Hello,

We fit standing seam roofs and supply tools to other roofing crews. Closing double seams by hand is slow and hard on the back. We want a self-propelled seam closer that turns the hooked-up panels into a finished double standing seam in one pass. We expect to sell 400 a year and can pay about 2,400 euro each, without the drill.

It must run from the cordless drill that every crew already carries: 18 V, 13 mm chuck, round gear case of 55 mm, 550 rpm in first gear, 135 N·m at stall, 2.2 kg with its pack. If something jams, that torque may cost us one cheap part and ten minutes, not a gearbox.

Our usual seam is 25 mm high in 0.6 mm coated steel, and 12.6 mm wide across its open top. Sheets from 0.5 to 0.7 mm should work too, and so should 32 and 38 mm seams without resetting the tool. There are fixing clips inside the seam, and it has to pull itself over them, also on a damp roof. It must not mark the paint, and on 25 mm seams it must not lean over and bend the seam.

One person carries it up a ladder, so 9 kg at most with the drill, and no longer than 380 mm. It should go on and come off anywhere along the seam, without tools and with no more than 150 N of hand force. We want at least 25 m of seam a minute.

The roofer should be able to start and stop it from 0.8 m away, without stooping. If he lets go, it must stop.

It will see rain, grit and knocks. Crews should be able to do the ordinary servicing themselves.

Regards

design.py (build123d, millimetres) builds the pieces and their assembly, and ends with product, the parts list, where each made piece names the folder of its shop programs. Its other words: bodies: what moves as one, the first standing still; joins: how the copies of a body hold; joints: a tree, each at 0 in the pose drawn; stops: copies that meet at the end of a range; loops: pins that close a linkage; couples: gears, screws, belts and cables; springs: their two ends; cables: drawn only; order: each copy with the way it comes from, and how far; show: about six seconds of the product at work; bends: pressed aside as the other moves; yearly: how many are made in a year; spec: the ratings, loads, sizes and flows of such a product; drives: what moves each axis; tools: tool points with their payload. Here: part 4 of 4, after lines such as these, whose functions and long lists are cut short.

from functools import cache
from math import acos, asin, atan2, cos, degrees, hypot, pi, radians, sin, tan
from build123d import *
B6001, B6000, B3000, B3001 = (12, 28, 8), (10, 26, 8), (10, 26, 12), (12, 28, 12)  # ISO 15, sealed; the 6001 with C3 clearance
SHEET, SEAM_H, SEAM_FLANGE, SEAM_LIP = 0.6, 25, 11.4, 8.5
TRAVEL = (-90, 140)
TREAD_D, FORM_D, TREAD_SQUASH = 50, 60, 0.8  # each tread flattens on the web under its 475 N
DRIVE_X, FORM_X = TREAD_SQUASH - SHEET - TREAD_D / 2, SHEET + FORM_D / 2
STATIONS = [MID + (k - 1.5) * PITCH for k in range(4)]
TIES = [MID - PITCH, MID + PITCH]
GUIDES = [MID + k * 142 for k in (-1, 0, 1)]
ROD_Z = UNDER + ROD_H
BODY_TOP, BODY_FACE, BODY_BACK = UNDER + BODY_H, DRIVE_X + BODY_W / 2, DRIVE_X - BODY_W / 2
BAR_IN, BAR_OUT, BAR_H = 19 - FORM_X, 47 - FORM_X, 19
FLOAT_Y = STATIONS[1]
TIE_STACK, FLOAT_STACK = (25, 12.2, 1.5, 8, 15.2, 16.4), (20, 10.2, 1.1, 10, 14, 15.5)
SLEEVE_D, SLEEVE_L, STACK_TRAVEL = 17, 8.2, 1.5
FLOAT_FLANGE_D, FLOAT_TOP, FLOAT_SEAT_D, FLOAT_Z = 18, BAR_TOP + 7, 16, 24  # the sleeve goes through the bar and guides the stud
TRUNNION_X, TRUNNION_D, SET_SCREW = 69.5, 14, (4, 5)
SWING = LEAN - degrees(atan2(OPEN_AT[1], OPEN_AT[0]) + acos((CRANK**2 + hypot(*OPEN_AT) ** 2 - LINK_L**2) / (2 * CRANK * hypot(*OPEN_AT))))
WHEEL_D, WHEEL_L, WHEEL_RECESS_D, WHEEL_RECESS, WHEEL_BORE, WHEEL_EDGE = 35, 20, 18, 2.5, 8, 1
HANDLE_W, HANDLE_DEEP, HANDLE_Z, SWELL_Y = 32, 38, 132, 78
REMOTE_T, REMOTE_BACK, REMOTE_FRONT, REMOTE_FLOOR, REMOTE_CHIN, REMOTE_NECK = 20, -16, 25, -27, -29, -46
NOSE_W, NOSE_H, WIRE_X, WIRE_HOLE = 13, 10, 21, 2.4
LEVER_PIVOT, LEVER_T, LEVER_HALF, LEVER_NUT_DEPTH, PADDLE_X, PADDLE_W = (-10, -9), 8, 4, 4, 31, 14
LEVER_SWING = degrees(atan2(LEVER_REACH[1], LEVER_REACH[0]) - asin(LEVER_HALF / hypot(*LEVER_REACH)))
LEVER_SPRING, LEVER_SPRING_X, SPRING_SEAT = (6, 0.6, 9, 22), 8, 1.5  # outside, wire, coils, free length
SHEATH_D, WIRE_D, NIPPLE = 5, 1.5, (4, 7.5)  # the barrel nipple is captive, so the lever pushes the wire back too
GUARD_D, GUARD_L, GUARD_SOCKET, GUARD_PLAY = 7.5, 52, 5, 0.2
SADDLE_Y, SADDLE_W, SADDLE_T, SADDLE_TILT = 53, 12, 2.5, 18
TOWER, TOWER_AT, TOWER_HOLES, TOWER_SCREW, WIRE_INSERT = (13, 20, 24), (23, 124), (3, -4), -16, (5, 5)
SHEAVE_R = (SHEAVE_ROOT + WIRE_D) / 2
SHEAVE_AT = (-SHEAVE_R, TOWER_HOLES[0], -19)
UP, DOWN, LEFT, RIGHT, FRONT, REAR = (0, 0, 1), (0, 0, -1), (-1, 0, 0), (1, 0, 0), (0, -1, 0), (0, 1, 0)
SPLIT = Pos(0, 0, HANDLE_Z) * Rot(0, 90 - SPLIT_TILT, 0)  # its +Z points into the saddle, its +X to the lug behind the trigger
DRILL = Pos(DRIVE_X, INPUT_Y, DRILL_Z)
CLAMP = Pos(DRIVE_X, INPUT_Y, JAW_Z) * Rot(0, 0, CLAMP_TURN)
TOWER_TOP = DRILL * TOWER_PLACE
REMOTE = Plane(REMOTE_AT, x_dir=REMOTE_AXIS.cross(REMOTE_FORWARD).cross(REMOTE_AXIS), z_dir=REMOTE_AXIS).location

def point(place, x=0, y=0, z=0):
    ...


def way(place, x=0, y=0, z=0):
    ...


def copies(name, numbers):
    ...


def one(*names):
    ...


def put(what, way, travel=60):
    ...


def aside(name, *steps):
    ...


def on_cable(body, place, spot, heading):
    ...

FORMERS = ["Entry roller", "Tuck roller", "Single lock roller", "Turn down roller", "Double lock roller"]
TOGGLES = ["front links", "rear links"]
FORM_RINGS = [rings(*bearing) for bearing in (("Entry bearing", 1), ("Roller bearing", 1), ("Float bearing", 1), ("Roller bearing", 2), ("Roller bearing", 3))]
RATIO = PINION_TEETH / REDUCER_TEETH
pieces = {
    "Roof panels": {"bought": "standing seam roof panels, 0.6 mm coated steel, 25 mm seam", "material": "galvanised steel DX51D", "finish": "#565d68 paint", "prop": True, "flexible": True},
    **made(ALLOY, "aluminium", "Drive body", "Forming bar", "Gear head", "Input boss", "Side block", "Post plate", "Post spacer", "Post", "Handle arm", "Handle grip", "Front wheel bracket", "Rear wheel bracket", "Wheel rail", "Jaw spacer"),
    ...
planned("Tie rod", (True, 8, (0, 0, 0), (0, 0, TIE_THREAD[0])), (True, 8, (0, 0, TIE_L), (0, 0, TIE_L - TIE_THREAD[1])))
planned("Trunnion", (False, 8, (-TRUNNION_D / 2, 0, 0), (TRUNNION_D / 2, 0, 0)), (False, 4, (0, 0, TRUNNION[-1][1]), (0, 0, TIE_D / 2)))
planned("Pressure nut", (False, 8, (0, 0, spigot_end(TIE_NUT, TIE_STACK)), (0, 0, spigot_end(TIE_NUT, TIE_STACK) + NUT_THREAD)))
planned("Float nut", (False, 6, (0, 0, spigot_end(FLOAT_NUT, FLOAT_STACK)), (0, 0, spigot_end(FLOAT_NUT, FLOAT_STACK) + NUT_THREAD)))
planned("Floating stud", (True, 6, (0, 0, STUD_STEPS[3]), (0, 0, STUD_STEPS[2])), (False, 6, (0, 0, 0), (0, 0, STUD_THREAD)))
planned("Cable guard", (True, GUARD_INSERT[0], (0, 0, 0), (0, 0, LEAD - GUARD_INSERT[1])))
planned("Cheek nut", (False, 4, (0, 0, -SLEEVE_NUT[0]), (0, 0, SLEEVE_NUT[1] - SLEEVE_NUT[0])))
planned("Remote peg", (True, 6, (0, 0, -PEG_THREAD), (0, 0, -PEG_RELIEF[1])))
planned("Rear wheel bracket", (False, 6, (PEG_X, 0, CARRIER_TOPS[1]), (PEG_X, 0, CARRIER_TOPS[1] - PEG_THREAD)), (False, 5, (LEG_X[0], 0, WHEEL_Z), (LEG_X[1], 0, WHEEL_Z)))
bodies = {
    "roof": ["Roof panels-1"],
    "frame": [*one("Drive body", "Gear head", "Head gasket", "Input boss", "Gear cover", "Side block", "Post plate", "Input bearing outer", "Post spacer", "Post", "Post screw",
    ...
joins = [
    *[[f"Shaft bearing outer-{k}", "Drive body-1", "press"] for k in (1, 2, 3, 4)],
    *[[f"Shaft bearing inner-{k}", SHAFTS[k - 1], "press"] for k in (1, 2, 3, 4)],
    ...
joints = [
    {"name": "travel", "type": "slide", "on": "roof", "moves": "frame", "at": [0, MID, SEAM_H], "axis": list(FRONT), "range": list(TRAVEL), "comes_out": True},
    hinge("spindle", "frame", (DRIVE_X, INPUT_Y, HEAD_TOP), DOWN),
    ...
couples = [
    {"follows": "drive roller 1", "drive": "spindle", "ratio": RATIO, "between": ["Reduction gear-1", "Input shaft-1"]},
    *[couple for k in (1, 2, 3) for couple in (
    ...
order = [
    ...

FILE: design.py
    aside("bar", "Forming bar-1", put(copies("Guide bush", 3), RIGHT), aside("guide", "Float sleeve-1", put("Stud bush-1", DOWN)), put("@guide", UP),
          put("Nose axle-1", LEFT), put(["Top roller inner-4", "Top roller-4"], LEFT), put("Nose washer-1", LEFT), put("Nose screw-1", LEFT),
          put("Floating stud-1", DOWN), put("Float spring stack-1", UP), put("Float nut-1", UP), put(copies("Axle spacer", 4), DOWN),
          *[step for k, name in enumerate(FORMERS) for step in (
              aside(name, f"{name}-1", *([put(FORM_RINGS[k], UP), put("Roller circlip-1", UP)] if k == 3 else [put(FORM_RINGS[k], DOWN)])), put(f"@{name}", DOWN))],
          put(["Entry axle-1", *copies("Roller axle", 3), "Stud washer-1"], DOWN), put(["Entry screw-1", *copies("Axle screw", 3), "Stud screw-1"], DOWN),
          put([*copies("Front fork", 2), *copies("Rear fork", 2)], RIGHT), put(copies("Fork screw", 4), UP), put(copies("Fork screw", range(5, 9)), RIGHT),
          put(one("Front wheel bracket", "Rear wheel bracket"), RIGHT), put(copies("Bracket screw", 2), RIGHT), put("Remote peg-1", UP),
          *[put(copies(name, 2), RIGHT) for name in ("Wheel sleeve", "Support wheel", "Wheel washer", "Wheel screw")],
          aside("handle", "Handle grip-1", put("Handle arm-1", FRONT), put("Handle arm-2", REAR), put("Grip screw-1", FRONT), put("Grip screw-2", REAR),
                put(copies("Handle cheek", (1, 3)), FRONT, 20), put(copies("Handle cheek", (2, 4)), REAR, 20), put(copies("Cheek nut", 4), REAR, 20), put(copies("Cheek screw", 4), FRONT, 20),
                put(copies("Crank spacer", 2), RIGHT), put(copies("Crank pin", 2), FRONT, 30), put(copies("Toggle link", (1, 3)), FRONT, 20),
                *[step for k in (1, 2) for step in (
                    aside(f"tie {k}", f"Trunnion-{k}", put(f"Tie rod-{k}", LEFT, 20), put(f"Trunnion set screw-{k}", REAR, 10), put(f"Locking pellet-{k}", REAR, 10)), put(f"@tie {k}", REAR, 25))],
                put(copies("Toggle link", (2, 4)), REAR, 20), put(copies("Crank circlip", (1, 3)), FRONT, 10), put(copies("Crank circlip", (2, 4)), REAR, 10)),
          put("@handle", RIGHT, 170), put("Pivot pin-1", REAR, 35), put("Pivot pin-2", FRONT, 35), put(copies("Pivot circlip", (1, 3)), FRONT, 10), put(copies("Pivot circlip", (2, 4)), REAR, 10),
          put(copies("Tie collar", 2), LEFT, 70)),
    put("@bar", RIGHT, 130), put(copies("Collar set screw", 2), DOWN, 40),
    put(copies("Stack sleeve", 2), LEFT), put(copies("Pressure spring stack", 2), LEFT), put(copies("Pressure nut", 2), LEFT),
    put("Wheel rail-1", LEFT), put(copies("Rail screw", 2), LEFT),
    *[put(copies(name, (3, 4)), LEFT) for name in ("Wheel sleeve", "Support wheel", "Wheel washer", "Wheel screw")],
    put("Post spacer-1", LEFT), put("Post-1", LEFT), put("Post screw-1", LEFT),
    aside("drill", "Drill housing-1", put("Drill gear case-1", DOWN), put("Drill chuck-1", DOWN), put("Drill cap-1", UP), put("Drill speed switch-1", FRONT), put("Drill reverse button-1", RIGHT),
          put("Drill grip-1", REAR), put("Drill trigger-1", DOWN), put("Drill foot-1", REAR), put("Battery pack-1", DOWN, 120), put("Battery latch-1", LEFT), put("Battery latch-2", RIGHT)),
    *[aside(f"jaw {k}", f"Jaw-{k}", put(f"Jaw sleeve-{k}", REAR)) for k in (1, 2, 3, 4)],
    put("Clamp bracket-1", RIGHT), put("Clamp bolt-1", LEFT), put("Clamp nut-1", RIGHT),
    put("@jaw 1", UP), put("@jaw 3", UP), put("Jaw spacer-1", UP), put(one("Barrel nut", "Barrel eye"), UP), put("@jaw 2", UP), put("@jaw 4", UP),
    put(copies("Jaw nut", 2), FRONT, 30), put(copies("Jaw screw", 2), UP),
    put("@drill", UP, 150), put("Clamp sleeve-1", way(CLAMP, x=-1)), put("Clamp screw-1", way(CLAMP, x=-1), 80),
    aside("saddle", "Trigger saddle-1", put("Wire insert-1", RIGHT), put("Wire screw-1", RIGHT), put("Guard insert-1", way(TOWER_TOP, z=1)), put(copies("Saddle nut", 2), way(SPLIT, z=1), 20),
          put("Wire sheave-1", LEFT, 15), put("Sheave screw-1", way(TOWER_TOP, y=1), 30), put("Sheave nut-1", way(TOWER_TOP, y=-1), 10), put("Cable guard-1", way(TOWER_TOP, z=1))),
    put("@saddle", way(SPLIT, z=1)), put("Saddle cap-1", way(SPLIT, z=-1)), put(copies("Saddle screw", 2), way(SPLIT, z=-1)),
    aside("remote", "Remote housing-1", aside("lever", "Remote lever-1", put("Wire nipple-1", way(REMOTE, y=1), 15)), put("@lever", way(REMOTE, x=1)), put("Lever nut-1", way(REMOTE, y=-1)), put("Lever screw-1", way(REMOTE, y=1)),
          {"put": ["Lever spring-1"], "path": [way(REMOTE, z=SPRING_SEAT), way(REMOTE, x=12), way(REMOTE, x=20, z=-20)]}, put("Guard insert-2", way(REMOTE, z=1)), put("Cable guard-2", way(REMOTE, z=1))),
    put("@remote", RIGHT),
    put("Roof panels-1", FRONT, 720),
]

# Supply: the drill's own pack, 18 V, 5 Ah, 60 A at most. Its trigger switch, motor driver, cell protection and spindle lock are inside the
# bought drill. The seamer has no wiring: one Bowden cable joins the remote's lever to the trigger, and letting go stops the drive.
WIRE_OUT = WIRE_D / 2 + 0.3
SHEATH_WAY = [  # 1 m
    on_cable("remote", REMOTE, (WIRE_X, 0, NOSE_H - GUARD_SOCKET + 1), (0, 0, 1)), on_cable("remote", REMOTE, (WIRE_X, 0, NOSE_H - GUARD_SOCKET + GUARD_L), (0, 0, 1)),
    ["frame", [317, -54, 309], [0.5, -0.6, 0.6]], ["frame", [368, -137, 381], [0.3, -0.7, 0.6]], ["frame", [363, -186, 446], [-0.5, -0.25, 0.8]],
    ["frame", [292, -171, 483], [-0.8, 0.55, 0.1]], ["frame", [131, -10, 458], [-0.65, 0.7, -0.3]], ["frame", [13, 131, 348], [-0.35, 0.4, -0.85]],
    on_cable("frame", TOWER_TOP, (0, TOWER_HOLES[0], GUARD_L - GUARD_SOCKET), (0, 0, -1)), on_cable("frame", TOWER_TOP, (0, TOWER_HOLES[0], 1 - GUARD_SOCKET), (0, 0, -1))]
ON_SHEAVE = [on_cable("frame", TOWER_TOP * Pos(*SHEAVE_AT) * Rot(0, a, 0), (SHEAVE_R, 0, 0), (0, 0, -1)) for a in (0, 50)]
ON_TRIGGER = [on_cable("trigger", DRILL, (x, SADDLE_Y - 4, HANDLE_Z - HANDLE_DEEP / 2 - 18.3), (-1, 0, 0)) for x in (5, -5)]
ROUND_HANDLE = [on_cable("frame", DRILL * Pos(0, SADDLE_Y, HANDLE_Z + side * (HANDLE_DEEP - HANDLE_W) / 2) * Rot(0, -a, 0), (HANDLE_W / 2 + SADDLE_T + WIRE_OUT, 0, 0), (0, 0, -1))
                for a, side in ((198, -1), (175, 1), (135, 1), (90, 1), (45, 1))]
cables = [
    {"d": SHEATH_D, "finish": "black plastic", "through": SHEATH_WAY},
    {"d": WIRE_D, "finish": "stainless steel", "through": [  # the inner wire: from the lever, over the sheave, under the trigger, round the handle to its clamp, and its tail
        on_cable("remote lever", REMOTE, (WIRE_X, 0, LEVER_PIVOT[1]), (0, 0, 1)), *SHEATH_WAY, *ON_SHEAVE,
        *ON_TRIGGER, *ROUND_HANDLE, on_cable("frame", TOWER_TOP, (0, TOWER_HOLES[1], 6), (0, 0, -1)), on_cable("frame", TOWER_TOP, (0, TOWER_HOLES[1], -TOWER[2]), (0, 0, -1)),
        on_cable("frame", TOWER_TOP, (-2, TOWER_HOLES[1] - 4, -TOWER[2] - 76), (0, -0.05, -1))]},
]


def running(start, spindle):
    """The treads roll along the seam's web and pull the seamer forward; the free rollers and wheels run with it."""
    travel = radians(spindle * RATIO) * (TREAD_D / 2 - TREAD_SQUASH)
    free = (("top roller", 4, B3000[1]), ("support wheel", 4, WHEEL_D), ("forming roller", 5, -FORM_D))
    return {"spindle": spindle, "travel": start + travel, **{f"{name} {k + 1}": degrees(2 * travel / d) for name, count, d in free for k in range(count)}}


product = {
    "name": "Self-propelled double standing seam closer",
    "yearly": 400,
    "pieces": pieces,
    "bodies": bodies,
    "joins": joins,
    "joints": joints,
    "stops": [
        {"joint": "handle", "at": 0, "between": ["Toggle link-1", "Pivot pin-1"]}, {"joint": "handle", "at": SWING, "between": ["Trunnion-1", "Forming bar-1"]},
        {"joint": "float", "at": 0, "between": ["Floating stud-1", "Stud bush-1"]}, {"joint": "float", "at": STACK_TRAVEL, "between": ["Float nut-1", "Float sleeve-1"]},
        *[{"joint": "remote lever", "at": end, "between": ["Remote lever-1", "Remote housing-1"]} for end in (0, LEVER_SWING)],
    ],
    "loops": [{"between": [name, "frame"], "at": [TRUNNION_X, y, ROD_Z], "axis": list(REAR)} for name, y in zip(TOGGLES, TIES)],
    "couples": couples,
    "bends": [["Roof panels-1", f"{name}-1"] for name in FORMERS],
    "springs": [
        *[{"copy": f"Opening spring-{k + 1}", "from": ["frame", [BODY_FACE, y, ROD_Z]], "to": ["bar", [FORM_X + BAR_IN, y, ROD_Z]]} for k, y in enumerate(GUIDES[::2])],
        {"copy": "Float spring stack-1", "from": ["bar", [FORM_X, FLOAT_Y, FLOAT_TOP]], "to": ["float", [FORM_X, FLOAT_Y, FLOAT_TOP + FLOAT_STACK[4]]]},
        {"copy": "Lever spring-1", "from": ["remote", point(REMOTE, LEVER_SPRING_X, 0, REMOTE_FLOOR - SPRING_SEAT)], "to": ["remote lever", point(REMOTE, LEVER_SPRING_X, 0, LEVER_PIVOT[1] - LEVER_HALF)]},
    ],
    "cables": cables,
    # 20 N m is an estimate of what the drill gives for long; the brake is its spindle lock.
    "drives": [{"joint": "spindle", "by": ["Drill gear case-1", "Drill chuck-1"], "rated": 20, "peak": 135, "speed": 550 * 6, "brake": True}],
    "tools": [{"on": "Double lock roller-1", "at": [SHEET, STATIONS[3], SEAM_H - 6], "payload_kg": 0}],  # it carries nothing but its drill
    "order": order,
    "show": [
        {"move": {"handle": SWING}, "seconds": 0.7}, {"move": {"travel": TRAVEL[0]}, "seconds": 0.7}, {"move": {"handle": 0}, "seconds": 0.7}, {"move": {"remote lever": LEVER_SWING}, "seconds": 0.4},
        {"move": running(TRAVEL[0], 790), "seconds": 3.2, "steady": True}, {"move": {"remote lever": 0}, "seconds": 0.4}],
    "spec": {
        "grams": 8700,
        "volts": 18,
        "loads": [{"joint": "spindle", "newton_metres": 14}],  # the treads slip
    },
}
